We sell pool-care products to private owners and are bringing out a wheeled tray for cleaning pool floors.
We now need a cordless robotic pool cleaner that skims the surface and shares its powered unit with that tray.

1. It skims private pools up to 50 m² unattended and turns back from walls by itself.
2. It runs for 2 hours and recharges within 5 hours.
3. It uses our existing 12.6 V, 1.5 A charger. The plug slides from behind under two bare contact plates, 13 × 12 × 0.8 mm, 18 mm apart between centres.
4. It holds 5 litres of leaves and dirt, keeps back particles of 0.3 mm and over, and loses nothing when it stops.
5. The powered unit lifts off without tools and also fits the floor tray. The tray's rim is fixed at 255 × 372 mm with 42 mm corners; its fastenings will follow your design. On the tray the unit must sink, and stay dry inside at 3 m depth (IP68).
6. Ready for use, it fits a 480 × 480 × 320 mm space with everything at its widest, and weighs at most 5.5 kg dry.
7. The carrying handle takes a 150 N upward pull.
8. It lives in chlorinated water up to 30 °C and in full sun. It must not scuff pool liners.
9. Fingers stay out of moving parts, the charging contacts are dead in use, and the motor stops out of water.
10. Owners empty it without tools. A repairer reaches a jammed pump without opening the dry electrics.
11. We plan 50,000 a year at a factory cost of €60, without charger.
12. We are plastic moulders with hand assembly. We have no two-material moulding and no potting line.

## Design

Positions are in mm: x across, y along the travel, z up from the feet as the robot is carried.

**What the pool and the tray ask**

1. *Pace.* An inlet lip 300 mm wide must travel 50 / 0.3 = 167 m to cover the pool once. Over 2 hours that is 23 mm/s, so a slow robot that wanders to and fro is enough. It needs no navigation.

2. *Loads.* The handle's 150 N puts 75 N on each side. Depth of 3 m gives 0.03 MPa. Everything outside the dry housing floods.

**Floating upside down**

3. *Layout.* On the tray, the unit draws water from below and throws it out near its top. A skimmer floating the same way up would throw its jet into the air, and a second drive below would break the cost aim. So the skimmer floats turned over: jet and handle are under water and the inlets half awash. Two grips on the underside then face up for lifting it out.

4. *Two pontoons.* Foam floats, 50 × 404 mm in plan, lie 179 mm either side of the middle. They right the robot sideways with about 0.20 N m per degree. One central float of the same area, 100 mm wide, gives 0.006 and fills the dirt room. Lengthwise the foam gives 0.08 N m per degree. The jet's 2.3 N, 160 mm below the estimated waterline at z = 35, tips the robot about 5°.

**Turning at the wall without a second motor**

5. *Jet drive.* Driven paddles plus a pump need two motors. One pump can both filter and push, so the impeller is the only driven axis.

6. *Reversal.* A steering motor needs another gear train, seal and switch. Here the nozzle sits 15 mm off the swivel head's axis, so the jet turns the head with 2.3 × 15 = 35 mN m. Drag lays the handle over, and a pallet on its hub blocks a fin on the head. At a wall the drag ends, the fin pushes the pallet aside, and the head turns until it meets the other pallet.

7. *Can drag hold it?* Add all 43 mN m of impeller torque: 78 mN m at 77.5 mm radius is 1.0 N on the fin. It acts at most 8.6 mm from the hinge line, so 0.19 N of drag on the grip, 45 mm from that line, holds it. At steady speed total drag equals the 2.3 N thrust, so the grip must take 8% of it; its real share has still to be worked out. The grip floods, so its weight hardly disturbs this.

**Pump, gears and two hours**

8. *Impeller.* It is 58 mm across and turns at 3,000 rpm for an estimated 3.8 m³/h. The nozzle has about 470 mm² open between its vanes, so the jet leaves at 2.2 m/s and pushes with 1.06 kg/s × 2.2 = 2.3 N. Direct drive at 9,000 rpm with the same tip speed needs a 9.7 mm radius; the flow would enter at 3.6 m/s or more.

9. *Drive.* A brushed 540-class motor gives 20 mN m through 17:51 teeth, or 57 mN m after losses. Impeller and seals need about 52. A brass pinion runs in an acetal gear, and two 686 bearings carry the 6 mm stainless shaft.

10. *Battery.* 5.2 Ah / 2.3 A = 2.26 h. Counted at the full 28 W, 57.7 Wh lasts 2.06 h.

**Dry, cool and heavy enough to sink**

11. *Dry pod.* Without potting, a PC-ABS cup and lid close on a 3 mm silicone O-ring. A 2.25 mm groove squeezes it 25%, under 16 screws. Two lip seals guard the shaft. At 3 m the 96 mm wide, 3 mm floor, taken as clamped at its edges, sees 0.0294 × 96² / (2 × 3²) = 15 MPa.

12. *Zinc heat sink.* It takes about 7 W from the motor to the wetted floor at an estimated 3 K/W: 21 K above the water. Aluminium would cool as well, but the unit would then need separate ballast.

**Catching dirt and keeping it**

13. *Inlets.* The robot travels both ways, so each end has an inlet 182 × 62 mm. A foam-buoyed flap in each shuts when flow stops. The inlet roofs are closed: air holes of 7 × 5 mm would let fine dirt out past the flaps, and wet mesh over them would hold the air in. At 5° of tilt a roof traps air at most 58 × tan 5° = 5 mm deep, about 0.03 L. Its 0.3 N of lift adds some 0.6° of tilt.

14. *Room and screen.* The main room is 296 × 224 × 95 mm, 6.3 L. The pod and finger pockets take 1.1 L. A drop-in frame with 0.25 mm polyester mesh covers it, and keys let the frame seat one way round only. The pod passes through the frame with about 0.37 mm a side, too wide to keep back 0.3 mm, so a soft ring in the frame's underside closes that gap. Its lip overlaps the pod by 0.6 mm and still touches when the pod sits 0.37 mm off centre. It presses with an estimated 4 N in all, which makes the unit a little stiffer to press on.

**From hand to keel**

15. *Handle.* Taken as a beam on two supports, the grip sees 150 × 197.5 / 4 = 7,400 N mm. Its 3.5 × 32 mm web alone carries that at 12 MPa. The 4 mm hinge screws see 43 MPa with 75 N in mid-span. Sliders lock the handle back; lifting drives them up a 60° ramp and frees it.

16. *Latches.* Two sprung latches each hook under two catches. At 75 N the 3 mm latch pin sees about 55 MPa, the bracket 20 MPa at its screw holes, and each hull catch 9 MPa.

17. *Electrics.* The contacts stay dead unless the controller finds a charger and a pack at 0 to 45 °C. Two electrodes sense water. A latching button opens the motor's supply.

**Making, at 50,000 a year**

- Hull, bottom, ducts, flaps: injection moulded PP, lighter than water. Slides form the hull's pontoon ends.
- Shell, handle, head, latches, grips: moulded ASA for sunlight.
- Corner bumpers: separate TPE mouldings with tabs trapped in the hull seam, since we cannot mould two materials together.
- Filter seal: a separate TPE moulding too, pressed into the filter frame's groove.
- Filter frame and vent panel: PP moulded over die-cut mesh.
- Gear, sliders, glide ring, retainer: moulded acetal.
- Pod cup and lid: moulded PC-ABS. Gear plate and latch brackets: moulded PBT-GF30. Impeller: moulded PP-GF30.
- Heat sink: die-cast zinc, with draft in its bores.
- Shaft: turned, milled and ground 316. Pinion: turned and hobbed.
- Pontoon floats: moulded foam. Flap floats, battery pad and the heat sink's silicone pad: die-cut from sheet. Contact plates: stamped 316. Control board: FR4, reflow soldered but for the power headers, whose pins pass through it.
- Bought: motor, pack, bearings, seals, buttons, connectors, clips, pins and threaded hardware. The latch springs are coiled to our drawing.

**Assembly and service**

1. Build the pod on its upturned lid: upper bearing, buttons, contacts, shaft and gear, then motor plate, heat sink, lip seals, board and battery.
2. Every lead hangs from the lid and ends in a keyed plug, so the drive is tested before the cup goes on. There are no hoses.
3. Fit latches, glide ring, head body and retainer to the shell; then pod, impeller, cap, trims and handle.
4. Fit vent, grips, bumpers, flaps and floats to the bottom. Screw the ducts into the hull, then join hull and bottom.
5. Press the soft ring into the filter frame, drop in the filter and press the unit on until it latches.
6. For a jam, prise off two trims and undo four screws. The pod stays shut.

**Check against the brief**

1. Coverage and reversal: to be tested. Head and handle axes are 8 mm apart and the stops are 168° and 192° apart, so one leg curves.
2. Run time: not shown. A new pack gives 2.06 to 2.26 h by calculation, on an estimated load. There is little reserve for ageing: 3% takes the lower figure under 2 h, so the pack needs cells of higher capacity before release. Charging: 5.2 / 1.5 = 3.5 h plus the final taper; to be tested.
3. Charger: plate size and spacing met. The plates stand 4 mm above their panel, open to the rear; the plug's fit is to be tested.
4. Capacity: met, 5.2 L without the corners; how full it still flows is to be tested. Filtering: the mesh meets 0.3 mm and the soft ring closes the gap round the pod, but the shell's vents are 2.5 mm wide, and the pod's button panel stands in its shell opening with up to 0.4 mm a side, so this is missed at both. Before release each vent needs a light outside flap that suction shuts and escaping air lifts, as wet mesh would hold the air in. How soft the flaps must be and how they are held is still to be worked out, and the model lacks them. The gap round the button panel needs a soft ring of its own before release, which the model lacks too. Whether the flaps let enough out is to be tested, since trapped air eats into the sinking margin. Holding dirt at rest: missed for fine dirt, as 77 - 75.5 = 1.5 mm stays open between each flap's hinge rod and the inlet roof. A lip must close it; the rest is to be tested.
5. Tool-free removal and rim: met. Sinking: to be tested; an estimated 2.1 kg against 1.96 L is a thin margin, which 0.14 L of trapped air uses up, so the heat sink must gain weight. IP68 at 3 m: to be tested.
6. Size: met, 435 × 427 × 282 mm with the handle upright. Mass: met by estimate, 4.5 kg.
7. Handle pull: grip, hinges, latches and catches hold by calculation, against about 40 MPa for ASA, 205 for 316, 120 for PBT-GF30 and 30 for PP; the shell between them is to be tested. The underside grips are meant for two hands, 75 N each.
8. Water and sun: ASA on the powered unit and 316 hardware serve this, but the latch springs are 304, which pits in chlorinated water, and must change to 316. The PP base faces the sun in use, so its ageing is to be tested, as are the wetted acetal parts in chlorine and liner marks.
9. Nozzle gaps are under 8 mm. Spokes cross the inlet but leave 27.6 - 14 = 13.6 mm, wider than a 12 mm test finger, so the retainer needs a further ring; finger access, dead contacts and dry stop are to be tested.
10. Emptying and pump access: met.
11. Cost: not costed, so €60 stays open until the parts list is priced. One motor, passive reversal and few metal parts serve it.
12. Works limits: met; no two-material moulding or potting.

design.py (build123d, millimetres) builds the pieces and their assembly, and ends with product, the parts list, where each made piece names the folder of its shop programs. Its other words: bodies: what moves as one, the first standing still; joins: how the copies of a body hold; joints: a tree, each at 0 in the pose drawn; after: joints that move first; holds_by: the pair that keeps a setting, or hand, or load; stops: copies that meet at the end of a range; couples: gears, screws, belts and cables; springs: their two ends; cables: drawn only; order: each copy with the way it comes from, and how far; show: about six seconds of the product at work; comes_out: pulls right out; yearly: how many are made in a year; spec: the ratings, loads, sizes and flows of such a product; drives: what moves each axis; unit: two parts of one bought reducer or screw. Part 1 of 3:

FILE: design.py
"""Cordless jet-driven pool robot on its skimmer base. X runs across, Y along the travel, Z up.

It stands here as it is carried. It skims turned over, with head and handle under water and the mouths half awash.
"""
from functools import cache
from math import acos, cos, degrees, hypot, radians, sin, sqrt, tan

from build123d import *


# ---- Moulding and screws
WALL, BASE_WALL = 2.5, 3
DRAFT, RIB_DRAFT = 1, 0.6
PILOT, CLEAR, BOSS = 2.3, 3.3, 6.6  # for 2.9 mm screws in plastic
BIG_PILOT, BIG_CLEAR, BIG_BOSS = 2.8, 4, 7.6  # for 3.5 mm screws in plastic
MESH_T = 0.5

# ---- Skimmer base
WIDTH, LENGTH = 435, 427
PONTOON_X, PONTOON_HALF, PONTOON_LEAN, PONTOON_EDGE = 181.5, 32, 2.3, 8
PONTOON_END, PONTOON_TOP = 209.4, 141.5
NOSE = [(211.5, 12, 0), (205, 64, 200), (171, 139, 32)]  # y, z, radius
SEAM_Z, SEAM_CREST, SEAM_REACH = 29, 55, 178
WINDOW_HALF, WINDOW_SILL, WINDOW_TOP, WINDOW_R = 21, 46, 126, 5
DUCT_WALL, DUCT_TAPER, DUCT_BACK = 2, 2.5, 120
DUCT_BOSS_Z, DUCT_LUG_Y, DUCT_LUG_Z = 33, 108, 118
SEAM_LUGS, SEAM_LUG_X, SEAM_LAP = (22, 72, 122), 204.8, 5
TOP_SLOTS, TOP_SLOT_L = (43, 119), 40
KEEL_SLOTS, KEEL_SLOT_L = (59, 175), 49
DECK_TOP, DECK_R = 114, 950
BROW_Y, BROW_Z, BROW_R, BROW_LEAN = 203, 78, 670, 22
BROW_RIBS, BROW_RIB_PITCH = 9, 29
RIM_Z, RIM = 120, (127.5, 186, 42)  # half width, half length, corner radius
TUB = (112, 174.5, 30)
LEDGE_W, LEDGE_DEEP, LEDGE_TOPS = 25, 6, (109.5, 93)  # the rear and the front one
ROOF_Z, ROOF_EDGE, ROOF_NOTCH = 77, 112, (86, 125)
MOUTH_HALF, MOUTH_Y, SILL_Y, SILL_Z = 91, 139, 136.2, 14.5
FUNNEL_SLOPE = 0.74
LIP_Y, LIP_CORNER, LIP_Z = 206, 186, 6.5
PAN_Z, KEEL_Z, FOOT_RAMP = 6.5, 4, (115, 146)
BASE_SCREW_Y, INNER_SCREW_X, OUTER_SCREW_X = 159, 138.5, 196
TOWER_BORE, INNER_TOWER_TOP = 10, 84
BUMPER_Z, BUMPER_X, BUMPER_Y = (9, 35), 161, 175
BUMPER_TABS, TAB_Z, TAB_W = (181, 189), 19, 4.4  # on the front and on the side
FLAP_Y, FLAP_Z, FLAP_HALF, FLAP_DROP, FLAP_OPEN, STUB_D = 132.2, 73.5, 93, 62.5, 80, 4
CHEEK_X, CHEEK_TOP = FLAP_HALF + 2.1, FLAP_Z + STUB_D / 2 + 0.3  # the roof bears on the cheeks, so their slots alone set the hinge's play
FLAP_FACES, FLAP_FLOAT, FLAP_FLOAT_AT = (-0.8, 1.4), (164, 28, 10), 27
GRIP_PLAN = [(94, -111, 2), (145, -68, 12), (145, 68, 12), (94, 111, 2)]
GRIP_BEAM, GRIP_HEEL, GRIP_BOSS_TOP, GRIP_RIB_PITCH = (109, 79), (137, 0), 17, 28
GRIP_SCREWS = [GRIP_HEEL, *((GRIP_BEAM[0], s * GRIP_BEAM[1]) for s in (1, -1))]
POCKET_X, POCKET_HALF, POCKET_TOP, POCKET_LABEL = (66, 126), 72, 32, (30, 73)
PANEL_W, PANEL_L, PANEL_WINDOW, PANEL_PITCH, PANEL_SCREW = 110, 200, (92, 30), 48, (20, 48)
PANEL_SLOT, PANEL_END_SLOT, PANEL_RIB = 14, 19, 34
FLOAT_X, FLOAT_W, FLOAT_L, FLOAT_LOW = 179.3, 50, 404, 45
FLOAT_BLOCK, FLOAT_TOP = 230, 80  # it sets the waterline
KEY_W = 2  # the unit fits the base one way round only
CATCH_X, CATCH_Y, CATCH_W = 116, 55, 26

# ---- Shell
SKIRT_TOP, CROWN_Z, CROWN = 129, 195, (105.5, 149, 44)
ROOF_APEX, ROOF_ACROSS, ROOF_ALONG = 200.5, 440, 359
ROOF_Y, VALLEY_Y = 8, 16  # both crest behind the middle
VALLEY_Z, VALLEY_R, VALLEY_HALF, VALLEY_LEAN = 174, 845, 82, 27
HUMP_Z, HUMP_R, HUMP_PLAN = 178, 620, [(48, -150), (86, 4, 500), (48, 150)]
SHELL_VENTS = [(43, 104), (49, 28)]
HINGE_Y, HINGE_Z, LUG_X, LUG_W, LUG_R, TILT = -4, 191, 98.75, 13.5, 13.5, 55
HINGE_PIN_D, HINGE_PIN_L, HINGE_THREAD, HINGE_SEAT = 4, 22, 9, 111.5  # a shoulder screw
DASH_Y, DASH_Z, DASH_W, DASH_L = 94, 166, 54, 42
LATCH_X, LATCH_Z, LATCH_OPEN = 121, 142, 18
LATCH_FACE, LATCH_T = 6.5, 2.2
LATCH_PLAN = [(-101, -20.5, 1), (101, -20.5, 1), (77, 10, 14), (0, 13.5, 1200), (-77, 10, 14)]  # y, z from the pivot
LEDGE_PLAN = [(-92, -19, 3), (92, -19, 3), (75, -2, 9), (-75, -2, 9)]
HOOK_TOP, HOOK_PLAY, LATCH_PIN_D, LATCH_PIN_L, SPRING_Z = -16, 0.4, 3, 60, 6
BRACKET_Z, BRACKET_T, BRACKET_SCREW, BRACKET_EAR, SPRING_SEAT = -7, 3.5, (-5.4, 13), 24, -6.6
LATCH_SPRING = dict(wire=0.6, outer=5.4, active_coils=6, free_length=16)  # 8.7 N shut and 12 N open
BAFFLE_X, BAFFLE_Y, FILTER_T = 110.7, 107, 2

# ---- Handle, in its own plane: x across, y out from the hinge
ARM_IN, ARM_OUT, BEAD, WEB = 83, 114, 3.25, 1.75
FORK_HALF, STOP_BAR, TRACK_END = 7.25, (14.3, 19.5), 38.5
COVER_PEGS, VENT_DEEP = [(64, 60), (74, 82.2), (15, 66.7), (15, 85.4)], 0.6
PALLET_X, PALLET_R, PALLET_T, PALLET_LEAN, PALLET_BOSS = 75, 9.5, 3, 25, 7  # the hubs' inner ends, worked out to reverse the head
SLIDER_W, SLIDER_Y, SLIDER_T, SLIDER_TRAVEL = 20, (22.5, 41), 1.6, 11
DETENT_PIP, DETENT_DEEP, DETENT_FLANK, LOCK_RAMP = 0.55, 0.3, 11, 60  # 8 N at each end of the travel
COVER_RIB = [(66.6, 52.4), (81.6, 87.2)]

# ---- Head, from the middle of its underside
HEAD_Y, HEAD_Z, HEAD_R, HEAD_H, HEAD_WALL = 4, 183, 60.5, 25, 2.2
HEAD_WAIST, HEAD_SEAM, NOZZLE_Y, FIN_Y = 3.5, 7.5, 55, 4.2
NOZZLE_X, NOZZLE_Z = (-2, 32), (4, 20)  # 15 off centre, so that the jet turns the head with 35 mN m
CAP_TOP, TRIM_T, TRIM_R, TRIM_GAP = 3, 1.3, 56.5, 0.1
PRY_NOTCHES, PRY_W, PRY_DEEP = (-26, 6), 8, 1.6
TRIM_HOOKS, HOOK_W, HOOK_Z = [(49, -19, 0), (52, 10, 0), (46, -4, 180)], 7.4, HEAD_H - 8.5  # x, y and the way the barb points
BARB = 0.5  # its back slopes at 45 degrees, so that a trim can be prised off
CAP_SCREWS, CAP_SCREW_R, CAP_BOSS_TOP = (-47, 30, 150, 227), 50, 18.5
NECK_R, NECK_END, NECK_SCREWS, NECK_SCREW_R = 30, -13.5, (90, 210, 330), 25
SEAT_Z, SEAT_R, SLEEVE_Z = 178.5, 32.5, 170  # on the shell
# At 3000 rpm the impeller throws 3.8 m3/h for 2.3 N of thrust. It takes 43 mN m, and seals and bearings 9, of the drive's 57.
IMPELLER_R, EYE_R, BLADES, BLADE_H, TIP_GAP, IMPELLER_HUB = 29, 17, 5, 5, 1, (-3, 7)
BLADE_SPINE = [(EYE_R, 0), (23.3, 32), (27.8, 61)]  # radius, angle: 32 degrees at the eye and 12.5 at the tip

# ---- Pod, from the point where the pump's axis meets the joint face
POD_Z, POD_WALL, POD_W, POD_L, POD_R, POD_MID = 143, 3, 96, 192, 20, 24
POD_FLOOR, POD_STEP, POD_STEP_Y, POD_LEAD_IN, FLANGE_W, FLANGE_T, LID_LIP = -77, -47, 60, 5, 11.5, 4.5, 10
SEAL_CORD, SEAL_OUT, SEAL_GROOVE = 3, 1.5, (3.9, 2.25)  # 25% of squeeze
POD_SCREW_OUT, POD_SCREW_PITCH, POD_CORNER_SCREW = 7.5, 38, 70  # from the wall; the last is an angle
POD_EARS = [(sx * 67, y) for sx in (1, -1) for y in (-18, 56)]
MODULE, PINION_TEETH, GEAR_TEETH, GEAR_Z, GEAR_W = 0.8, 17, 51, -11.5, 7
MOTOR_Y = MODULE * (PINION_TEETH + GEAR_TEETH) / 2
MOTOR_Z, MOTOR_D, MOTOR_L, MOTOR_SHAFT, MOTOR_PILOT, MOTOR_HOLES = -17, 35.8, 50, 3.175, 13, 25  # 540 class
PLATE_POSTS = [(sx * 24, y) for sx in (1, -1) for y in (-12, 38)]
BEARING_D, BEARING_W, BEARING_LOW, BEARING_HIGH = 13, 5, -20, 14  # 686
BEARING_SEAT = BEARING_D / 2 - 0.04  # radius, for a press fit
SEAL_D, SEAL_W, SEAL_Z, SEALS = 16, 5, 21, 2  # 6 x 16 x 5 lip seals, packed with grease between them
SEAL_OVER = 0.3  # DIN 3760: the seat is 16 H8, and the seal's rubber rim brings the press fit
SEAL_TRACK = 5.95  # h11 for the seals; it passes through the upper bearing untouched
SHAFT_D, SHAFT_ENDS, SHAFT_FLAT, CROSS_PIN_Z, CROSS_PIN_D, CLIP_T = 6, (-20.5, 55), 2.2, -3, 2, 0.7
PACK, PACK_Y = (68, 38, 56), -45
BOARD_W, BOARD_L, BOARD_Y, BOARD_Z, BOARD_T = 76, 56, 80, -15, 1.6  # it hangs from the lid with its parts downward
BOARD_HOLES = [(sx * 32, y) for sx in (1, -1) for y in (-19, 21)]
BUTTON_X, BUTTON_Y, BUTTON_HOLE, BUTTON_SINK = 12, 98, 12.2, 2
CONTACT_X, CONTACT_Y, ELECTRODE_X, ELECTRODE_Y, CONTACT = 9, 79, 36, 42, (13, 12, 0.8)
CONTACT_R, CONTACT_HOLE, PEDESTAL = 1.5, 3.2, (9, 4)
STUD_L, STUD_WASHER, THIN_NUT, TERMINAL_T = 16, (3.2, 9, 0.8), 1.5, 0.8
# The heat sink takes the motor's 7 W to the pod's floor at about 3 K/W, and weights the unit so that it sinks on its floor tray.
SINK_WALL, SINK_HALF, SINK_Y, SINK_SIDE_TOP, SINK_SLIT, SINK_EAR, SINK_BORE = 3.5, 43.3, (-21.5, 50), -38, 13, 3, 7
GAP_PAD, GAP_PAD_SQUEEZE = 1.5, 0.3

ADD, CUT, KEEP = Mode.ADD, Mode.SUBTRACT, Mode.INTERSECT
SIDES = (1, -1)
FAR = 300


# ---- Features that moulded pieces are built from
def outline(corners):
    """A closed outline through corners (x, y) or (x, y, radius)."""
    points, ends, edges = [Vector(*c[:2]) for c in corners], [], []
    for i, p in enumerate(points):
        r = corners[i][2] if len(corners[i]) > 2 else 0
        a, b = (points[i - 1] - p).normalized(), (points[(i + 1) % len(points)] - p).normalized()
        half = radians(a.get_angle(b)) / 2
        ends.append((p + a * (r / tan(half)), p + (a + b).normalized() * (r / sin(half) - r), p + b * (r / tan(half))) if r else (p,))
    for here, there in zip(ends, ends[1:] + ends[:1]):
        edges += [Edge.make_three_point_arc(*here)] if len(here) > 1 else []
        edges.append(Edge.make_line(here[-1], there[0]))
    return Wire(edges)


def inset(corners, by):
    """The corners of an outline that lies further in."""
    points, moved = [Vector(*c[:2]) for c in corners], []
    hand = 1 if sum(p.cross(q).Z for p, q in zip(points, points[1:] + points[:1])) > 0 else -1
    for i, p in enumerate(points):
        a, b = (p - points[i - 1]).normalized(), (points[(i + 1) % len(points)] - p).normalized()
        q = p + Vector(-a.Y - b.Y, a.X + b.X) * (hand * by / (1 + a.dot(b)))
        r = corners[i][2] if len(corners[i]) > 2 else 0
        moved.append((q.X, q.Y, r and max(r - by * (1 if hand * a.cross(b).Z > 0 else -1), 0.3)))
    return moved


def rect(w, l, r=0, at=(0, 0)):
    return [(at[0] + sx * w / 2, at[1] + sy * l / 2, r) for sx, sy in ((-1, -1), (1, -1), (1, 1), (-1, 1))]


def span(x0, x1, y0, y1, r=0):
    return rect(abs(x1 - x0), abs(y1 - y0), r, ((x0 + x1) / 2, (y0 + y1) / 2))


def mirrored(half):
    """The corners of an outline that is symmetric about its second axis."""
    return half + [(-c[0], *c[1:]) for c in half[::-1] if c[0]]


def prism(corners, z0, z1, draft=0, plane=Plane.XY):
    """The outline at z0, carried to z1 and leaning in on the way by the draft."""
    start = plane.offset(z0) * outline(corners)
    if not draft:
        return Solid.extrude(Face(start), plane.z_dir * (z1 - z0))
    return Solid.make_loft([start, plane.offset(z1) * outline(inset(corners, abs(z1 - z0) * tan(radians(draft))))], ruled=True)


def post(d, z0, z1, at=(0, 0), draft=0, plane=Plane.XY):
    """A round boss or hole of diameter d at z0, narrowing toward z1 by the draft."""
    foot = Plane(plane.from_local_coords((*at, z0)), plane.x_dir, plane.z_dir * (1 if z1 > z0 else -1))
    high = abs(z1 - z0)
    return Solid.make_cone(d / 2, d / 2 - high * tan(radians(draft)), high, foot) if draft else Solid.make_cylinder(d / 2, high, foot)


def pilot(d, z0, z1, at):
    """The hole that a screw cuts its thread in, drawn from its mouth at z0."""
    return post(d + 0.1, z0, z1, at, RIB_DRAFT)


def rib(a, b, thick, z0, z1, draft=RIB_DRAFT):
    """A wall from a to b, this thick at its free edge z0 and growing toward its root z1."""
    a, b = Vector(*a), Vector(*b)
    side = (b - a).normalized().rotate(Axis.Z, 90) * (thick / 2)
    return prism([(p.X, p.Y) for p in (a - side, b - side, b + side, a + side)], z0, z1, -draft)


def turned(profile, at=(0, 0)):
    """The profile (radius, z) revolved about an upright axis."""
    return Pos(*at) * Solid.revolve(Face(Plane.XZ * outline(profile)), 360, Axis.Z)


def slab(z0, z1):
    return prism(rect(2 * FAR, 2 * FAR), z0, z1)


def across(profile, x0=-FAR, x1=FAR):
    """The profile (y, z) carried along X."""
    return prism(profile, x0, x1, plane=Plane.YZ)


def along(profile, y0=-FAR, y1=FAR):
    """The profile (x, z) carried along Y."""
    return prism(profile, -y1, -y0, plane=Plane.XZ)


def left_right(*solids):
    return [*solids, *(s.mirror(Plane.YZ) for s in solids)]


def fore_aft(*solids):
    return [*solids, *(s.mirror(Plane.XZ) for s in solids)]


def four(*solids):
    return left_right(*fore_aft(*solids))


def quad(x, y):
    return [(sx * x, sy * y) for sx in SIDES for sy in SIDES]


def polar(r, angle):
    return r * cos(radians(angle)), r * sin(radians(angle))


def rim_outline(size, by, z, bow=2, brow=74):
    """The robot's plan, moved in by a distance: bowed sides and ends, which meet its corners at the angles bow and brow."""
    a, b, r = (v - by for v in size)
    (c0, s0), (c1, s1) = polar(1, bow), polar(1, brow)
    p, q = a - r * (c0 - c1), b - r * (s1 - s0)
    side_r = (p * (1 - s1) - q * c1) / ((1 - c0) * (1 - s1) - s0 * c1)
    x, y = a - side_r * (1 - c0) - r * c0, (side_r - r) * s0
    start, middle, end = ((x + u, y + v) for u, v in (polar(r, t) for t in (bow, (bow + brow) / 2, brow)))
    half = [(start[0], -start[1]), (a, 0), start, middle, end, (0, b), (-end[0], end[1]), (-middle[0], middle[1])]
    ring = [(s * u, s * v, z) for s in SIDES for u, v in half]
    return Wire([Edge.make_three_point_arc(ring[i], ring[i + 1], ring[(i + 2) % 16]) for i in range(0, 16, 2)])


def rim_prism(size, by, z0, z1, draft):
    return Solid.make_loft([rim_outline(size, by, z0), rim_outline(size, by + abs(z1 - z0) * tan(radians(draft)), z1)], ruled=True)


def dome(top, r):
    """A ball whose top lies at that height."""
    return Pos(0, 0, top - r) * Rot(0, 90, 0) * Solid.make_sphere(r)


def edges_between(shape, first, second):
    """The edges where a face of the first kind meets one of the second."""
    others = [e for f in shape.faces() if second(f) for e in f.edges()]
    return [e for f in shape.faces() if first(f) for e in f.edges() if any(e.is_same(o) for o in others)]


# ---- Skimmer base
def funnel_y(x):
    return MOUTH_Y + (x - MOUTH_HALF) * FUNNEL_SLOPE


@cache
def pontoon(t):
    """The right pontoon, a wall of t inside its skin."""
    with BuildPart() as body:
        add(across(inset(mirrored([*NOSE, (0, PONTOON_TOP, 3000)]), t)))
        add(prism(rect(2 * (PONTOON_HALF - t + 10 * tan(radians(PONTOON_LEAN))), 2 * FAR, at=(PONTOON_X, 0)), SEAM_Z - 10, PONTOON_TOP + 5, PONTOON_LEAN), mode=KEEP)
        flank = lambda f: abs(f.normal_at().X) > 0.9
        fillet(edges_between(body.part, flank, lambda f: not flank(f) and f.normal_at().Z > -0.5), PONTOON_EDGE - t)
        split(bisect_by=Plane.XY.offset(SEAM_Z))
    return body.solid()


def brow_cone(by, z0, z1, lean):
    """The lens between the two curved brows."""
    front = post(2 * (BROW_R - by), z0, z1, (0, BROW_R - BROW_Y), lean)
    return front & front.mirror(Plane.XZ)


@cache
def deck(t):
    with BuildPart() as body:
        add(prism(rect(2 * (PONTOON_X - PONTOON_HALF + 4.5) + 4 * t, 2 * FAR), BROW_Z, RIM_Z))
        add(brow_cone(t / cos(radians(BROW_LEAN)), BROW_Z, RIM_Z + 1, BROW_LEAN), mode=KEEP)
        add(post(2 * (DECK_R - t), -FAR, FAR, (0, DECK_TOP - DECK_R), plane=Plane.YZ), mode=KEEP)
        fillet(edges_between(body.part, lambda f: f.geom_type == GeomType.CONE, lambda f: f.geom_type == GeomType.CYLINDER), 6 - t)
    return body.solid()


def under_deck(t):
    """The room under deck and collar, down to the seam."""
    below = brow_cone(t / cos(radians(BROW_LEAN)), BROW_Z, SEAM_Z, -RIB_DRAFT) & prism(rect(2 * (PONTOON_X - PONTOON_HALF + 4.5) + 4 * t, 2 * FAR), SEAM_Z, BROW_Z)
    return deck(t).fuse(below, rim_prism(RIM, t, RIM_Z - t, 86, -DRAFT))


@cache
def hull_room(t):
    return under_deck(t).fuse(*left_right(pontoon(t)))


def tub_ledges(t):
    """A step in each end of the well. Only the front one leaves room for the filter's keys."""
    plan = inset(span(-LEDGE_W / 2, LEDGE_W / 2, TUB[1] - LEDGE_DEEP, RIM[1]), -t)
    return [prism(plan, ROOF_Z - 2, top + t, DRAFT).rotate(Axis.Z, turn) for top, turn in zip(LEDGE_TOPS, (0, 180))]


def tub_room(t):
    """The well inside the collar; its two ends are the roofs of the mouths, cut back for the flaps' floats."""
    roof = mirrored([(FAR, FAR), (FAR, ROOF_EDGE), (ROOF_NOTCH[0], ROOF_EDGE), (*ROOF_NOTCH, 2)])
    return rim_prism(TUB, t, RIM_Z + 1, ROOF_Z - 1, 1.5).cut(*fore_aft(prism(roof, ROOF_Z - 20, ROOF_Z + t)), *tub_ledges(t))


def seam_z(y):
    rise = SEAM_CREST - SEAM_Z
    r = (SEAM_REACH**2 + rise**2) / (2 * rise)
    return SEAM_CREST - r + sqrt(r * r - y * y)


def seam_lug(y, way, wall, root):
    """A rib on one side wall that reaches past the seam behind the other, whose inner face lies at x = wall."""
    z, tip = seam_z(y), seam_z(y) + way * SEAM_LAP
    skin = PONTOON_X + PONTOON_HALF - BASE_WALL + 0.8
    lean = abs(root - z) * tan(radians(PONTOON_LEAN)) * (way < 0)
    side = [(SEAM_LUG_X - 5, tip), (wall - 2.2, tip), (wall - 0.3, z + way * 2), (wall - 0.2, z - way * 0.5), (skin, z - way * 0.5), (skin - lean, root), (SEAM_LUG_X - 5, root)]
    return along(side) & rib((SEAM_LUG_X + 0.6, y), (skin + 2, y), 1.6, tip, root)


def seam_arch():
    """What the arched seam takes from the hull's side and gives to the bottom's."""
    with BuildPart() as arch:
        with BuildSketch(Plane.YZ.offset(PONTOON_X + 20)):
            with BuildLine():
                ThreePointArc((-SEAM_REACH, SEAM_Z), (0, SEAM_CREST), (SEAM_REACH, SEAM_Z))
                Polyline((SEAM_REACH, SEAM_Z), (SEAM_REACH, SEAM_Z - 5), (-SEAM_REACH, SEAM_Z - 5), (-SEAM_REACH, SEAM_Z))
            make_face()
        extrude(amount=FAR)
    return arch.solid()


def window(by, depth, taper):
    """The opening in a front nose, about the pontoon's middle."""
    with BuildPart(mode=Mode.PRIVATE) as room:
        add(prism(inset(mirrored([(WINDOW_HALF, WINDOW_SILL), (WINDOW_HALF - 0.5, WINDOW_TOP)]), by), PONTOON_END, depth, taper, Plane.XZ))
        fillet(room.edges().group_by(Axis.Y)[1], WINDOW_R - by)
    return room.solid()


def pontoon_top(y):
    return PONTOON_TOP - (PONTOON_TOP - NOSE[-1][1]) * y / NOSE[-1][0]


def keel_sole(y):
    return KEEL_Z if y < FOOT_RAMP[0] else 0


def louvres(places, length, z, way):
    """Slits with a ramp before them, in a face at height z; way is 1 if the face looks up."""
    cuts = []
    for y in places:
        cuts.append(prism(span(PONTOON_X - length / 2, PONTOON_X + length / 2, y, y + 3), z(y) + 3 * way, z(y) - 6 * way))
        cuts.append(across([(y + 1, z(y) - 1.9 * way), (y + 15, z(y) + 0.6 * way), (y + 1, z(y) + 3 * way)], PONTOON_X - length / 2, PONTOON_X + length / 2))
    return four(*cuts)


def catch():
    """A post on the collar, with the barb that a latch hooks under."""
    under = LATCH_Z + HOOK_TOP + HOOK_PLAY
    side = [(CATCH_X, RIM_Z - 1), (CATCH_X + 2.6, RIM_Z - 1), (CATCH_X + 2.4, under), (LATCH_X + 1.5, under), (LATCH_X + 1.5, under + 1), (CATCH_X + 2.2, under + 6), (CATCH_X + 0.3, under + 6)]
    return along(side) & prism(rect(40, CATCH_W, at=(CATCH_X, CATCH_Y)), RIM_Z - 1, under + 7, DRAFT)


def catch_window():
    return prism(span(CATCH_X + 2.4, LATCH_X + 1.7, CATCH_Y - CATCH_W / 2, CATCH_Y + CATCH_W / 2), LATCH_Z + HOOK_TOP + HOOK_PLAY, RIM_Z - 4, -DRAFT)


DUCT_SCREWS = quad(PONTOON_X, DUCT_LUG_Y)


@cache
def make_hull():
    side_x = PONTOON_X - PONTOON_HALF + 1.6
    with BuildPart() as hull:
        add([deck(0), rim_prism(RIM, 0, RIM_Z, 88, -DRAFT)])
        fillet(edges_between(hull.part, lambda f: f.geom_type == GeomType.CYLINDER, lambda f: f.geom_type == GeomType.CONE and f.center().Z > 100), 2.5)
        add(left_right(pontoon(0)))
        add(hull_room(BASE_WALL), mode=CUT)
        with BuildPart(mode=Mode.PRIVATE) as inside:
            add(left_right(rib((side_x, -funnel_y(side_x) + 2), (side_x, funnel_y(side_x) - 2), 1.8, SEAM_Z, DECK_TOP)))
            add(four(rib((MOUTH_HALF + 0.8, MOUTH_Y - 1), (side_x + 1, funnel_y(side_x + 1) - 1.6), 2, SEAM_Z, RIM_Z)))
            places = [(k - BROW_RIBS // 2) * BROW_RIB_PITCH for k in range(BROW_RIBS)]
            add(fore_aft(*(rib((x, BASE_SCREW_Y - 8), (x, BROW_Y), 1.6, BROW_Z + 1, RIM_Z) for x in places)))
            add([post(BIG_BOSS, INNER_TOWER_TOP, DECK_TOP, at, -RIB_DRAFT) for at in quad(INNER_SCREW_X, BASE_SCREW_Y)])
            add([post(BIG_BOSS, DUCT_LUG_Z, PONTOON_TOP, at, -RIB_DRAFT) for at in DUCT_SCREWS])
            add(hull_room(BASE_WALL / 2), mode=KEEP)
        add(inside.part)
        corner = prism(span(side_x - 1.7, side_x + 0.4, funnel_y(side_x) - 3, BROW_Y), SEAM_Z, BROW_Z + 0.5, -RIB_DRAFT)
        add(four(corner & brow_cone(0.3, BROW_Z + 0.5, SEAM_Z, -RIB_DRAFT)))  # it fills the undercut between brow and pontoon
        add(rim_prism(TUB, 0, RIM_Z - 1, ROOF_Z, 1.5).cut(*tub_ledges(0)))
        add(tub_room(BASE_WALL), mode=CUT)
        lip = rim_prism(RIM, WALL + 0.7, RIM_Z - 1, RIM_Z + 3, DRAFT) - rim_prism(RIM, WALL + 2.8, RIM_Z - 2, RIM_Z + 4, -DRAFT)
        gaps = (rect(2 * FAR, 2 * BAFFLE_Y + 10), span(-KEY_W - 0.5, KEY_W + 0.5, 0, FAR))
        add(lip.cut(*(prism(gap, RIM_Z - 3, RIM_Z + 5, -DRAFT) for gap in gaps)))  # it locates the shell
        add(four(catch(), prism(rect(3, 8.4, at=(CHEEK_X + 0.5, FLAP_Y)), CHEEK_TOP, ROOF_Z + 1, -DRAFT)))  # the pads close the flaps' hinges
        add([*four(catch_window()), *left_right(seam_arch())], mode=CUT)
        add(four(Pos(PONTOON_X, 0) * window(-0.2, 165, DUCT_TAPER)), mode=CUT)
        add(four(*(seam_lug(y + 6, -1, PONTOON_X + PONTOON_HALF - 0.5 - BASE_WALL, PONTOON_TOP) & pontoon(BASE_WALL / 2) for y in SEAM_LUGS)))
        add(louvres(TOP_SLOTS, TOP_SLOT_L, pontoon_top, 1), mode=CUT)
        add([pilot(BIG_PILOT, DUCT_LUG_Z, pontoon_top(DUCT_LUG_Y) - BASE_WALL, at) for at in DUCT_SCREWS], mode=CUT)
        add([pilot(BIG_PILOT, INNER_TOWER_TOP, INNER_TOWER_TOP + 15, at) for at in quad(INNER_SCREW_X, BASE_SCREW_Y)], mode=CUT)
    return hull.part


DUCT_BOSSES = [(s * (OUTER_SCREW_X - PONTOON_X), -BASE_SCREW_Y) for s in SIDES]


@cache
def make_duct():
    """It lines a pontoon's open end, and the fork at its back is screwed to the hull. It has two bosses, so that one piece serves all four corners."""
    with BuildPart() as duct:
        add(window(0, DUCT_BACK, DUCT_TAPER))
        add([post(BIG_BOSS, DUCT_BOSS_Z, WINDOW_SILL + 7, at, -DRAFT) for at in DUCT_BOSSES])
        add(rib(*DUCT_BOSSES, 1.6, DUCT_BOSS_Z + 3.5, WINDOW_SILL + 3.5))
        add(prism(span(-7, 7, DUCT_LUG_Z - BASE_WALL + 0.05, DUCT_LUG_Z - 0.06), DUCT_LUG_Y - 5, DUCT_BACK + 1, -RIB_DRAFT, Plane.XZ))
        add(Pos(0, -DUCT_LUG_Y) * prism(mirrored([(BIG_CLEAR / 2, -BIG_CLEAR / 2, 1.9), (BIG_CLEAR / 2 + 0.15, 6)]), DUCT_LUG_Z - 5, DUCT_LUG_Z + 1), mode=CUT)
        add(window(DUCT_WALL, DUCT_BACK + DUCT_WALL, DUCT_TAPER), mode=CUT)
        add(across(mirrored([*NOSE, (0, PONTOON_TOP, 3000)])), mode=KEEP)
        add([pilot(BIG_PILOT, DUCT_BOSS_Z, WINDOW_SILL + 2, at) for at in DUCT_BOSSES], mode=CUT)
    return duct.part


@cache
def keel(t):
    """The lower part of the right pontoon."""
    sole = mirrored([(FAR, 80), (FAR, 0), (FOOT_RAMP[1], 0, 40), (FOOT_RAMP[0], KEEL_Z, 40)])
    plan = rect(2 * (PONTOON_HALF - 0.5 - t), 2 * (PONTOON_END - t), PONTOON_EDGE - t, (PONTOON_X, 0))
    rise = SEAM_CREST + 2 - SEAM_Z
    with BuildPart() as body:
        add(prism(inset(plan, -rise * tan(radians(RIB_DRAFT))), SEAM_Z + rise, -1, RIB_DRAFT))
        add(across(inset(sole, t)), mode=KEEP)
        fillet(edges_between(body.part, lambda f: f.normal_at().Z < -0.9, lambda f: abs(f.normal_at().Z) < 0.1), 5 - t)
    return body.solid()


def above_sole(t):
    return across(inset(mirrored([(FAR, 80), (FAR, 5), (133, 5), (131, 3.5), (125, 3.5), (120, PAN_Z)]), t))


@cache
def pan(t):
    """The floor between the pontoons, with the walls that funnel the water to the mouths."""
    x, neck = PONTOON_X - PONTOON_HALF + BASE_WALL + 0.9, MOUTH_HALF - (MOUTH_Y - SILL_Y) / FUNNEL_SLOPE
    plan = inset(mirrored([(neck, -SILL_Y), (x, -funnel_y(x)), (x, funnel_y(x)), (neck, SILL_Y)]), t)
    walls = prism(plan, SEAM_Z, 0, RIB_DRAFT) if t else prism(plan, 11, SEAM_Z, RIB_DRAFT) + prism(plan, 11, 0, 15)
    return walls & above_sole(t)


def lip_layer(down, thick):
    """The sloping plate before a mouth, as a layer this far under its top."""
    fall = (SILL_Z - LIP_Z) / (LIP_Y - MOUTH_Y)
    top = [(SILL_Y - 1, SILL_Z - down), (MOUTH_Y, SILL_Z - down), (LIP_Y + 5, LIP_Z - 5 * fall - down)]
    return across(top + [(y, z - thick) for y, z in top[::-1]])


def lip_plan(beyond=0):
    x = PONTOON_X - PONTOON_HALF + 1.5
    with BuildPart() as plan:
        with BuildSketch():
            with BuildLine():
                ThreePointArc((x, LIP_CORNER + beyond / 4), (0, LIP_Y + beyond), (-x, LIP_CORNER + beyond / 4))
                Polyline(*mirrored([(-x, LIP_CORNER + beyond / 4), (-x, funnel_y(x) - 1.8), (-MOUTH_HALF + 2, SILL_Y - 0.5)]))
            make_face()
        extrude(amount=SEAM_Z)
    return plan.solid()


def finger_pocket(t):
    return prism(inset(span(*POCKET_X, -POCKET_HALF, POCKET_HALF, 14), -t), PAN_Z - 1 + t, POCKET_TOP + t, 4)


TOWERS = [(at, INNER_TOWER_TOP) for at in quad(INNER_SCREW_X, BASE_SCREW_Y)] + [(at, DUCT_BOSS_Z) for at in quad(OUTER_SCREW_X, BASE_SCREW_Y)]


def hollows(t):
    """What stands up into the bottom from below: finger pockets, screw towers and the sockets of the grips."""
    towers = [post(TOWER_BORE + 1.5 * t, (6 if top == INNER_TOWER_TOP else 1) if t else -1, top - BASE_WALL + t, at, RIB_DRAFT) for at, top in TOWERS]
    wide, (x, y) = BOSS + 1 + 1.5 * t, GRIP_BEAM
    sockets = [prism(plan, PAN_Z - 1 + t, GRIP_BOSS_TOP + t, DRAFT) for plan in (rect(wide, 2 * y + wide, wide / 2 - 0.2, (x, 0)), rect(wide, wide, wide / 2 - 0.2, GRIP_HEEL))]
    return towers + left_right(finger_pocket(t), *sockets)


def panel_rim():
    """The rim round the vent panel, with its slots, and the ribs that tie its ends to the floor."""
    x, y = PANEL_W / 2 + 2.75, PANEL_L / 2 + 2.75
    rim = prism(rect(PANEL_W + 9, PANEL_L + 9, 14.5), PAN_Z + 1, PAN_Z - 3, DRAFT) - prism(rect(PANEL_W + 2, PANEL_L + 2, 11), PAN_Z + 2, 0, -DRAFT)
    slots = [rect(1.2, PANEL_SLOT, at=(x, k * PANEL_PITCH)) for k in (0.5, 1.5)] + [rect(PANEL_SLOT, 1.2, at=(PANEL_END_SLOT, y))]
    ribs = four(across([(y + 1, PAN_Z + 1), (y + 1, PAN_Z - 2.5), (y + 6, PAN_Z + 1)], PANEL_RIB - 0.6, PANEL_RIB + 0.6))
    return rim.fuse(*ribs).cut(*four(*(prism(slot, PAN_Z - 1.5, 0) for slot in slots)))


def panel_windows(z0, z1, by=0):
    return [prism(inset(rect(*PANEL_WINDOW, 5, (0, (k - 1.5) * PANEL_PITCH)), -by), z0, z1) for k in range(4)]


def tab_notches():
    front = rect(TAB_W, 12, at=(BUMPER_TABS[0], PONTOON_END))
    side = rect(12, TAB_W, at=(PONTOON_X + PONTOON_HALF, BUMPER_TABS[1]))
    return four(*(prism(plan, TAB_Z, SEAM_Z + 1, -DRAFT) for plan in (front, side)))


@cache
def make_bottom():
    floor = PAN_Z + BASE_WALL
    with BuildPart() as bottom:
        add([*left_right(keel(0)), pan(0), *fore_aft(lip_plan() & lip_layer(0, BASE_WALL))])
        add([*left_right(keel(BASE_WALL)), pan(BASE_WALL)], mode=CUT)
        add(slab(SEAM_Z, FAR).cut(*left_right(seam_arch())), mode=CUT)
        add(fore_aft(prism(span(-MOUTH_HALF, MOUTH_HALF, SILL_Y - 4, MOUTH_Y + 2), SILL_Z, SEAM_Z + 1, -DRAFT)), mode=CUT)
        add(hollows(BASE_WALL))
        add([post(BOSS, floor + 7, floor - 1, at, -DRAFT) for at in quad(*PANEL_SCREW)])
        add(panel_rim())
        add(four(rib((CHEEK_X, FLAP_Y - FLAP_DROP), (CHEEK_X, FLAP_Y + 4.2), 2, CHEEK_TOP, 0) & above_sole(1)))  # the cheeks that the flaps swing between
        add(four(rib((CHEEK_X, FLAP_Y), (CHEEK_X, MOUTH_Y + 0.5), 2.5, SEAM_Z, 7.5)))
        add(four(rib((FLAP_HALF + 2.5, FLAP_Y - 4.2), (FLAP_HALF + 8, FLAP_Y - 4.2), 1.4, FLAP_Z - 8, 6)))
        hull_wall = lambda y: PONTOON_X + PONTOON_HALF - BASE_WALL - (seam_z(y) - SEAM_Z) * tan(radians(PONTOON_LEAN))
        add(four(*(seam_lug(y, 1, hull_wall(y), 0) & (keel(BASE_WALL / 2) + slab(SEAM_Z, FAR)) for y in SEAM_LUGS)))
        add([post(TOWER_BORE + 2.4, top - 1, top + 2.5, at, DRAFT) - post(BIG_BOSS + 0.3, top, top + 2.5, at, -20) for at, top in TOWERS])  # cups that centre the bosses
        add(hollows(0), mode=CUT)
        add(left_right(prism(rect(*POCKET_LABEL, 2, (sum(POCKET_X) / 2, 0)), POCKET_TOP - 1, POCKET_TOP + 0.5)), mode=CUT)
        add([post(BIG_CLEAR, top - 4, top + 1, at) for at, top in TOWERS], mode=CUT)
        add(left_right(*(post(CLEAR, GRIP_BOSS_TOP - 1, GRIP_BOSS_TOP + 4, at) for at in GRIP_SCREWS)), mode=CUT)
        add([pilot(PILOT, PAN_Z - 1, floor + 5.5, at) for at in quad(*PANEL_SCREW)], mode=CUT)
        slot = mirrored([(STUB_D / 2 + 0.2, FLAP_Z - STUB_D / 2, 2), (STUB_D / 2 + 0.35, ROOF_Z + 1)])
        add(fore_aft(Pos(0, FLAP_Y) * across(slot)), mode=CUT)
        add([*panel_windows(PAN_Z - 1, floor + 1), *tab_notches()], mode=CUT)
        add(louvres(KEEL_SLOTS, KEEL_SLOT_L, keel_sole, -1), mode=CUT)
    return bottom.part


def bumper():
    """The bumper of the rear right corner. Its two T-shaped tabs are trapped in the seam."""
    x, y, gap = PONTOON_X + PONTOON_HALF, PONTOON_END, 0.1
    plan = [(BUMPER_X, y + gap), (x + gap, y + gap, PONTOON_EDGE), (x + gap, BUMPER_Y), (WIDTH / 2, BUMPER_Y, 2), (WIDTH / 2, LENGTH / 2, 12), (BUMPER_X, LENGTH / 2, 2)]
    neck, head, deep = TAB_W / 2 - 0.1, TAB_W / 2 + 2.5, BASE_WALL + 0.3
    tab = mirrored([(neck, 2), (neck, -deep), (head, -deep), (head, -deep - 2.4)])
    with BuildPart() as part:
        add([prism(plan, SEAM_Z, z, RIB_DRAFT) for z in BUMPER_Z])
        fillet([e for i in (0, -1) for e in part.edges().group_by(Axis.Z)[i]], 1.2)
        for place in (Pos(BUMPER_TABS[0], y), Pos(x - 0.5, BUMPER_TABS[1]) * Rot(0, 0, -90)):
            add(place * prism(tab, SEAM_Z, TAB_Z, RIB_DRAFT))
    return part.part


@cache
def make_bumper_right():
    return bumper()


@cache
def make_bumper_left():
    with BuildPart() as part:
        add(bumper().mirror(Plane.YZ))
    return part.part


@cache
def make_flap():
    """The weir, lying flat: x along its hinge, +z into the robot. Its float stands it shut against the sill, and 3 mm of water head open it."""
    outer, inner = FLAP_FACES
    reach = 15
    heel = (ROOF_Z - FLAP_Z + reach * cos(radians(FLAP_OPEN))) / sin(radians(FLAP_OPEN))
    with BuildPart() as flap:
        with BuildSketch(Plane.XY.offset(outer)):
            add(Face(outline(mirrored([(FLAP_HALF, -FLAP_DROP, 3), (FLAP_HALF + 0.7, 0)]))))
        extrude(amount=inner - outer)
        with BuildSketch(Plane.XY.offset(outer)):
            with Locations((0, -22)):
                with GridLocations(44.5, 0, 4, 1):
                    RectangleRounded(39, 35, 5)
        extrude(amount=0.7, mode=CUT)
        add(post(STUB_D, -FLAP_HALF - 5, FLAP_HALF + 5, plane=Plane.YZ))
        add(left_right(prism(span(FLAP_HALF - 4, FLAP_HALF - 2, -reach - 6, -reach), heel, 0, -DRAFT)))  # they meet the roof when it is open
        seat = rect(*FLAP_FLOAT[:2], 3, (0, -FLAP_FLOAT_AT))
        add(prism(inset(seat, -1), inner + 7, inner - 0.5, -DRAFT) - prism(inset(seat, 0.3), inner + 7, inner - 1, RIB_DRAFT))  # it squeezes the float
    return flap.part


@cache
def make_flap_float():
    """Closed-cell foam."""
    with BuildPart() as pad:
        with BuildSketch():
            RectangleRounded(*FLAP_FLOAT[:2], 3)
        extrude(amount=FLAP_FLOAT[2])
    return pad.part


@cache
def make_base_grip():
    with BuildPart() as grip:
        add(prism(GRIP_PLAN, PAN_Z, PAN_Z - 2.5))
        add(Solid.make_loft([Pos(0, 0, PAN_Z - 2.5) * outline(GRIP_PLAN), Pos(0, 0, 1) * outline([(98, -88, 2), (131, -62, 10), (131, 62, 10), (98, 88, 2)])], ruled=True))
        add(Solid.make_loft([Pos(0, 0, PAN_Z) * outline(inset(GRIP_PLAN, 3.2)), Pos(0, 0, 1 + WALL) * outline([(99, -87, 2), (130, -61, 10), (130, 61, 10), (99, 87, 2)])], ruled=True), mode=CUT)
        edge, (x, y), top = GRIP_PLAN[0][0], GRIP_BEAM, GRIP_BOSS_TOP - 0.4
        add(along([(edge - 1.3, 6.2), (edge + 6.8, 0), (edge - 1.3, 0)]) & prism(rect(2 * FAR, 2 * POCKET_HALF), 0, PAN_Z, 30), mode=CUT)  # the edge is eased for the fingers
        add([rib((x + s * 2.1, -y), (x + s * 2.1, y), 1.7, top, 3.4) for s in SIDES])  # the ribs carry the hand's pull to the screws
        web = along([(x - 2, top - 0.4), (x + 3, top - 0.4), (POCKET_X[1] - 2, PAN_Z - 0.3), (GRIP_HEEL[0], PAN_Z - 0.3), (GRIP_HEEL[0], 4.5), (130, 3.4), (99, 3.4), (edge + 2.5, PAN_Z - 0.3)])
        add([web & rib((edge, k * GRIP_RIB_PITCH), (FAR, k * GRIP_RIB_PITCH), 1.3, GRIP_BOSS_TOP, 3) for k in range(-2, 3)])
        add([post(BOSS, GRIP_BOSS_TOP, 3.4, at, -DRAFT) for at in GRIP_SCREWS])
        add([pilot(PILOT, GRIP_BOSS_TOP, 5, at) for at in GRIP_SCREWS], mode=CUT)
    return grip.part


@cache
def make_vent_mesh():
    with BuildPart() as mesh:
        with BuildSketch():
            RectangleRounded(PANEL_W - 8, PANEL_L - 14, 6)
            with Locations(*quad(*PANEL_SCREW)):
                Circle(4, mode=CUT)
        extrude(amount=MESH_T)
    return mesh.part


@cache
def make_vent_panel():
    """Its inner face lies at z = 0, with the mesh flush in it."""
    with BuildPart() as panel:
        with BuildSketch():
            RectangleRounded(PANEL_W, PANEL_L, 10)
        extrude(amount=-WALL)
        chamfer(panel.edges().group_by(Axis.Z)[0], 1)
        bead = rect(PANEL_W, PANEL_L, 10)
        add(prism(inset(bead, 1.4), 0.5 - WALL, -WALL - 1, 15) - prism(inset(bead, 3.6), 0.5 - WALL, -WALL - 1, -15))
        add(panel_windows(-WALL, 0), mode=CUT)
        add([post(CLEAR, -WALL, 0, at) for at in quad(*PANEL_SCREW)], mode=CUT)
        add([post(4, -WALL, -WALL + 0.8, (0, s * PANEL_SCREW[1])) for s in SIDES], mode=CUT)
        add(Pos(0, 0, -MESH_T) * make_vent_mesh(), mode=CUT)
    return panel.part


@cache
def make_float():
    """It fills the right pontoon from end to end at the waterline, which keeps the robot level under its jet."""
    low, top, saddle = (z - KEEL_Z - BASE_WALL for z in (FLOAT_LOW, FLOAT_TOP, DUCT_BOSS_Z + 0.5))
    with BuildPart() as block:
        with BuildSketch():
            RectangleRounded(FLOAT_W, FLOAT_L, 8)
        extrude(amount=low, taper=1)
        add(prism(rect(FLOAT_W - 2, FLOAT_BLOCK, 8), low, top, 1))
        fillet(block.edges().group_by(Axis.Z)[-1], 3)
        add(fore_aft(prism(rect(FAR, 2 * BIG_BOSS, at=(0, BASE_SCREW_Y)), saddle, top, -2)), mode=CUT)
        tower = span(OUTER_SCREW_X - FLOAT_X - BIG_BOSS, FAR, BASE_SCREW_Y - BIG_BOSS, BASE_SCREW_Y + BIG_BOSS, 7)
        add(fore_aft(prism(tower, 0, top, -2)), mode=CUT)
    return block.part


def filter_hole(by):
    return inset(rect(POD_W, POD_L, POD_R, (0, HEAD_Y + POD_MID)), -by)


@cache
def make_filter_mesh():
    with BuildPart() as mesh:
        extrude(Face(rim_outline(TUB, 1, 0)), MESH_T)
        add(prism(filter_hole(3), 0, MESH_T), mode=CUT)
    return mesh.part

@cache
def make_filter_frame():
    """Its flange lies on the collar at z = 0. The pod passes through its middle, and the pod's gussets back it against the suction."""
    with BuildPart() as frame:
        add([rim_prism(TUB, -2.5, 0, FILTER_T, DRAFT), rim_prism(TUB, BASE_WALL + 0.4, 0, -7, 2)])
        with BuildPart(mode=Mode.PRIVATE) as panes:
            add(rim_prism(TUB, BASE_WALL + 2.4, FILTER_T + 1, -8, -DRAFT))
            add(prism(filter_hole(6.5), FILTER_T, -8, DRAFT), mode=CUT)
            add([rib((-FAR, y), (FAR, y), 2.4, -9, FILTER_T) for y in (-110, -40, 30, 100)], mode=CUT)
            add([rib((x, -FAR), (x, FAR), 2.4, -9, FILTER_T) for x in (-24, 24)], mode=CUT)
        add(panes.part, mode=CUT)
        add(prism(filter_hole(0), FILTER_T, -8, -DRAFT), mode=CUT)
        add(prism(filter_hole(4.6), 0, -8, -DRAFT) - prism(filter_hole(2.2), 0, -8, DRAFT), mode=CUT)
        key_foot, skirt = LEDGE_TOPS[1] + BASE_WALL + 1 - RIM_Z, TUB[1] - BASE_WALL - 1.4
        add(left_right(rib((7, -skirt), (7, 9 - skirt), 1.8, key_foot, FILTER_T - MESH_T)))  # turned round, these keys stand it 15 proud
        add(Pos(0, 0, FILTER_T - MESH_T) * make_filter_mesh(), mode=CUT)
    return frame.part


@cache
def make_filter_seal():
    """A soft ring, in the frame's own place. It is pressed into the groove under the frame; its lip hangs down and wipes the pod, and suction holds it there."""
    foot = -7  # the frame's underside
    with BuildPart() as seal:
        add([prism(filter_hole(4.8), foot, foot + 4, DRAFT), prism(filter_hole(5.8), foot, foot - 1.2, DRAFT), prism(filter_hole(2.6), foot, foot - 5, 30)])
        add([prism(filter_hole(2), foot, foot + 5, -DRAFT), prism(filter_hole(1.7), foot, foot - 6, 30)], mode=CUT)
    return seal.part


# ---- Shell and latches
def latch_window(by):
    """The outline (y, z) of the opening that a latch fills; it runs out through the rim."""
    (y0, z0, _), (y1, z1, _) = LATCH_PLAN[1:3]
    foot = y0 + 30 * (y0 - y1) / (z1 - z0)
    return [(y, z + LATCH_Z, r) for y, z, r in inset([(-foot, z0 - 30), (foot, z0 - 30), *LATCH_PLAN[2:]], -1.5 - by)]


def hinge_pocket(t):
    """The dip in a ridge that the handle's hubs turn in."""
    floor = HINGE_Z - 10.5
    return across(inset([(HINGE_Y - 17, floor, 6), (HINGE_Y + 30, floor, 8), (HINGE_Y + 36, floor + 20), (HINGE_Y - 20, floor + 20)], -t), 60, FAR)


def lug(t):
    foot, r = HINGE_Z - 18 - 3 * t, LUG_R - t
    side = [(HINGE_Y - r - 0.4, foot), (HINGE_Y + r + 0.4, foot), (HINGE_Y + r - 0.2, HINGE_Z + r, r - 0.5), (HINGE_Y - r + 0.2, HINGE_Z + r, r - 0.5)]
    return across(side) & prism(rect(LUG_W - 2 * t + 0.3, FAR, at=(LUG_X, 0)), foot - 1, HINGE_Z + LUG_R + 1, RIB_DRAFT)


@cache
def shell_skin(t):
    """The shell as one solid, a wall of t inside its skin."""
    with BuildPart() as roof:
        with BuildSketch(Plane.XY):
            with BuildLine():
                sag = lambda x: ROOF_ALONG - t - (ROOF_ACROSS - t) + sqrt((ROOF_ACROSS - t) ** 2 - x * x)
                ThreePointArc((-140, sag(140)), (0, sag(0)), (140, sag(140)))
                Polyline((140, sag(140)), (140, 0), (-140, 0), (-140, sag(140)))
            make_face()
        revolve(axis=Axis.X, revolution_arc=180)
    with BuildPart() as valley:
        half = VALLEY_HALF + t / cos(radians(VALLEY_LEAN))
        add(along(mirrored([(half + (z - VALLEY_Z) * tan(radians(VALLEY_LEAN)), z) for z in (SKIRT_TOP, CROWN_Z + 15)])))
        add(Pos(0, VALLEY_Y) * dome(VALLEY_Z - t, VALLEY_R - t), mode=CUT)
        add(Pos(0, HEAD_Y) * dome(HUMP_Z - t, HUMP_R - t) & prism(inset(mirrored(HUMP_PLAN), 1.6 * t), 150, HUMP_Z + 1, 50), mode=CUT)
    with BuildPart() as skin:
        loft([Face(rim_outline(RIM, 0.2 + 1.1 * t, SKIRT_TOP)), Face(rim_outline(CROWN, 1.1 * t, CROWN_Z))], ruled=True)
        add(Pos(0, ROOF_Y, ROOF_APEX - ROOF_ALONG) * roof.part, mode=KEEP)
        crown = lambda f: f.normal_at().Z > 0.8 and f.center().Z < CROWN_Z + 20 and f.geom_type != GeomType.PLANE
        if t < 2:
            fillet(edges_between(skin.part, crown, lambda f: 0.1 < f.normal_at().Z < 0.8), 3.5 - t)
        add(Solid.make_loft([rim_outline(RIM, 1.1 * t, RIM_Z), rim_outline(RIM, 0.2 + 1.1 * t, SKIRT_TOP)], ruled=True))
        add(valley.part, mode=CUT)
        add(left_right(prism(latch_window(1 - 0.6 * t), LATCH_X + LATCH_FACE + 0.6 - t, 112, -32, Plane.YZ) & slab(RIM_Z, FAR)))
        add(left_right(hinge_pocket(t)), mode=CUT)
        add(left_right(lug(t)))
        add(post(2 * (SEAT_R + 9 - t), SEAT_Z - t, SLEEVE_Z, (0, HEAD_Y), -10))
        add(prism(inset(rect(DASH_W + 5, DASH_L + 5, 9, (0, DASH_Y)), -0.6 * t), DASH_Z - t, HUMP_Z + 2, -35), mode=CUT)
    return skin.part


def handle_post():
    """The post behind a lug, whose sloping top the handle comes to rest on; the front one is its mirror image."""
    (y0, z0), (y1, z1) = ((s * sin(radians(TILT)) + BEAD * cos(radians(TILT)), s * cos(radians(TILT)) - BEAD * sin(radians(TILT))) for s in (STOP_BAR[1] - 2.5, STOP_BAR[1] + 0.5))
    side = across([(y0 + 0.2, z0 + 0.14), (y1, z1), (y1 + 1, z1 - 0.5), (y1 + 1.4, -12), (y0 - 0.2, -12)])
    return (side & prism(rect(8.6, 60, at=(LUG_X, 0)), -12, 12, DRAFT)) + rib((LUG_X, LUG_R - 1.5), (LUG_X, y1), 2.4, 5, -11)


def lug_cuts():
    """The hinge pin's hole and the notch that a slider locks into. Lifting by the handle drives the slider back up the notch's ramp, so the lock never carries the robot."""
    tip, top, out = SLIDER_Y[0] - SLIDER_TRAVEL - 0.1, BEAD + SLIDER_T + 0.15, LUG_R + 1
    side = [(tip, BEAD - 0.1), (out, BEAD - 0.1), (out, top + (out - tip) * tan(radians(LOCK_RAMP))), (tip, top)]
    notch = Pos(0, HINGE_Y, HINGE_Z) * Rot(90 - TILT, 0, 0) * across(side, LUG_X - 8, LUG_X + 8)
    return [post(HINGE_PIN_D + 0.25, LUG_X - 8, LUG_X + 8, (HINGE_Y, HINGE_Z), plane=Plane.YZ), notch]


def latch_opening():
    return across(latch_window(0), LATCH_X - 3, FAR)


BRACKET_BOSSES = quad(LATCH_X + BRACKET_SCREW[0], BRACKET_SCREW[1])
BRACKET_TOP = LATCH_Z + BRACKET_Z + BRACKET_T
POD_BOSSES = [(x, HEAD_Y + y) for x, y in POD_EARS]


@cache
def make_shell():
    foot, lid_top = RIM_Z + FILTER_T, POD_Z + POD_WALL
    with BuildPart() as shell:
        add(shell_skin(0))
        add(shell_skin(WALL), mode=CUT)
        add(left_right(latch_opening()), mode=CUT)
        with BuildPart(mode=Mode.PRIVATE) as inside:
            add(left_right(rib((BAFFLE_X, -BAFFLE_Y), (BAFFLE_X, BAFFLE_Y), 1.6, foot, CROWN_Z, 0.55)))
            add(four(rib((BAFFLE_X - 0.5, BAFFLE_Y), (RIM[0] + 2, BAFFLE_Y), 1.4, foot, CROWN_Z)))
            add(four(rib((40, TUB[1] - 8), (40, RIM[1]), 1.4, foot + 0.3, CROWN_Z) - prism(span(0, FAR, TUB[1] + 1, FAR), foot + 1.5, foot - 1)))
            add(rib((0, TUB[1] + 4), (0, RIM[1]), KEY_W - 0.4, RIM_Z + 0.4, CROWN_Z))
            add([post(BOSS, BRACKET_TOP, CROWN_Z, at, -RIB_DRAFT) for at in BRACKET_BOSSES])
            add(four(rib((BAFFLE_X, BRACKET_SCREW[1]), (BAFFLE_X + 3, BRACKET_SCREW[1]), 4, BRACKET_TOP, CROWN_Z)))
            add([post(BIG_BOSS, lid_top, CROWN_Z, at, -RIB_DRAFT) for at in POD_BOSSES])
            add(shell_skin(WALL / 2), mode=KEEP)
        add(inside.part)
        add(post(2 * (SEAT_R + WALL), SLEEVE_Z, SEAT_Z - 1, (0, HEAD_Y), -DRAFT))
        add([Pos(0, HINGE_Y, HINGE_Z) * p for p in four(handle_post())])
        add(post(2 * SEAT_R, SLEEVE_Z - 1, SEAT_Z + 1, (0, HEAD_Y), -RIB_DRAFT), mode=CUT)
        add(prism(rect(DASH_W + 0.8, DASH_L + 0.8, 7.4, (0, DASH_Y)), DASH_Z - 4, DASH_Z + 1), mode=CUT)
        add(left_right(*lug_cuts()), mode=CUT)
        add([post(2.5, 155, HUMP_Z + 1, at) for vent in SHELL_VENTS for at in quad(*vent)], mode=CUT)
        add([pilot(PILOT, BRACKET_TOP, BRACKET_TOP + 18, at) for at in BRACKET_BOSSES], mode=CUT)
        add([pilot(BIG_PILOT, lid_top, VALLEY_Z - WALL - hypot(x, y - VALLEY_Y) ** 2 / (2 * VALLEY_R), (x, y)) for x, y in POD_BOSSES], mode=CUT)
    return shell.part


LATCH_BACK = LATCH_FACE - LATCH_T
LATCH_EAR = BRACKET_EAR + 1.8


@cache
def make_latch():
    """About its pivot; +x is outward."""
    hook = [(LATCH_BACK + 1, HOOK_TOP + 0.04), (-2.5, HOOK_TOP - 0.05), (-2.5, HOOK_TOP - 0.8), (-0.6, HOOK_TOP - 2.6), (LATCH_BACK + 1, HOOK_TOP - 2.9)]
    with BuildPart() as latch:
        add(prism(LATCH_PLAN, LATCH_BACK, LATCH_FACE, 8, Plane.YZ) + prism(span(-4, 4, LATCH_PLAN[0][1], -19), LATCH_BACK, LATCH_BACK + 1.4, plane=Plane.YZ))
        add(prism(LEDGE_PLAN, LATCH_FACE, LATCH_FACE + 4, 30, Plane.YZ))
        add(prism(inset(LEDGE_PLAN, 3.1), LATCH_BACK, LATCH_BACK + 4, 15, Plane.YZ), mode=CUT)
        add(prism(mirrored([(38, -1.5), (43, 3, 4), (43, 16)]), LATCH_FACE - 0.6, LATCH_FACE + 1, plane=Plane.YZ), mode=CUT)
        add(fore_aft(along(hook) & prism(rect(CATCH_W - 2, 60, at=(CATCH_Y, 0)), LATCH_BACK + 1, -3, DRAFT, Plane.YZ)))
        ear = along([(LATCH_BACK + 1, -3.7), (LATCH_BACK + 1, 3.7), (-3.4, 3.4, 3.2), (-3.4, -3.4, 3.2)])
        add(fore_aft(ear & prism(span(LATCH_EAR, LATCH_PIN_L / 2, -9, 9), LATCH_BACK + 1, -4, DRAFT, Plane.YZ)))
        add([prism(rect(2 * BRACKET_EAR - 5, 1.2, at=(0, SPRING_Z + s * 4.3)), LATCH_BACK + 1, LATCH_BACK - 2.2, DRAFT, Plane.YZ) for s in SIDES])  # they carry the spring's push to the ears
        add(post(3.6, LATCH_BACK + 1, LATCH_BACK - 2.5, (0, SPRING_Z), 5, Plane.YZ))
        add(post(LATCH_PIN_D - 0.08, -40, 40, plane=Plane.XZ), mode=CUT)
    return latch.part


@cache
def make_latch_bracket():
    """About the latch's pivot. Its bar stops the latch shut, and the tips of its ears stop it open."""
    back, top = BAFFLE_X + 1.3 - LATCH_X, BRACKET_Z + BRACKET_T
    tip = (LATCH_BACK - 8 * sin(radians(LATCH_OPEN))) / cos(radians(LATCH_OPEN))
    with BuildPart() as bracket:
        add(prism(span(back, LATCH_BACK, -BRACKET_EAR - 1.5, BRACKET_EAR + 1.5, 1), BRACKET_Z, top))
        ear = along([(-5, top - 1), (3.5, top - 1), (3.3, 0), (tip, 8), (tip - 2.5, 8), (-4.5, 1)])
        add(fore_aft(ear & prism(rect(30, 3, at=(0, BRACKET_EAR)), top - 1, 9, DRAFT)))
        add(rib((SPRING_SEAT - 0.9, -4.6), (SPRING_SEAT - 0.9, 4.6), 1.6, SPRING_Z + 3, top - 1))
        cradle = prism(span(SPRING_SEAT - 1, SPRING_SEAT + 2.6, -4.4, 4.4), SPRING_Z + 1, top - 1, -RIB_DRAFT)
        add(cradle - across(mirrored([(2.8, SPRING_Z - 2.8, 2.7), (2.9, SPRING_Z + 4)]), SPRING_SEAT - 0.1, 0))
        add([post(CLEAR, BRACKET_Z, top, (BRACKET_SCREW[0], s * BRACKET_SCREW[1])) for s in SIDES], mode=CUT)
        add(post(LATCH_PIN_D + 0.25, -40, 40, plane=Plane.XZ), mode=CUT)
    return bracket.part


SPRING_L = LATCH_BACK - SPRING_SEAT


@cache
def make_latch_spring():
    with BuildPart() as spring:
        with BuildSketch():
            Circle(LATCH_SPRING["outer"] / 2)
            Circle(LATCH_SPRING["outer"] / 2 - LATCH_SPRING["wire"], mode=CUT)
        extrude(amount=SPRING_L)
    return spring.part


# ---- Handle
HANDLE_PLAN = mirrored([(0, 65.7, 300), (ARM_IN, 47.5, 16), (ARM_IN, 0), (ARM_OUT, 0), (ARM_OUT, 77, 42), (72, 90.5, 3.5), (67, 84.5, 3.5), (0, 94, 330)])
COVER_PLAN = mirrored([(0, 68.4, 300), (66, 53.9, 1), (79.5, 85.2, 1), (73, 87.4, 1), (68, 81.8, 3), (0, 91.4, 330)])
COVER_DOME = mirrored([(0, 72, 220), (58, 60.5, 6), (67, 77, 6), (0, 85.4, 330)])
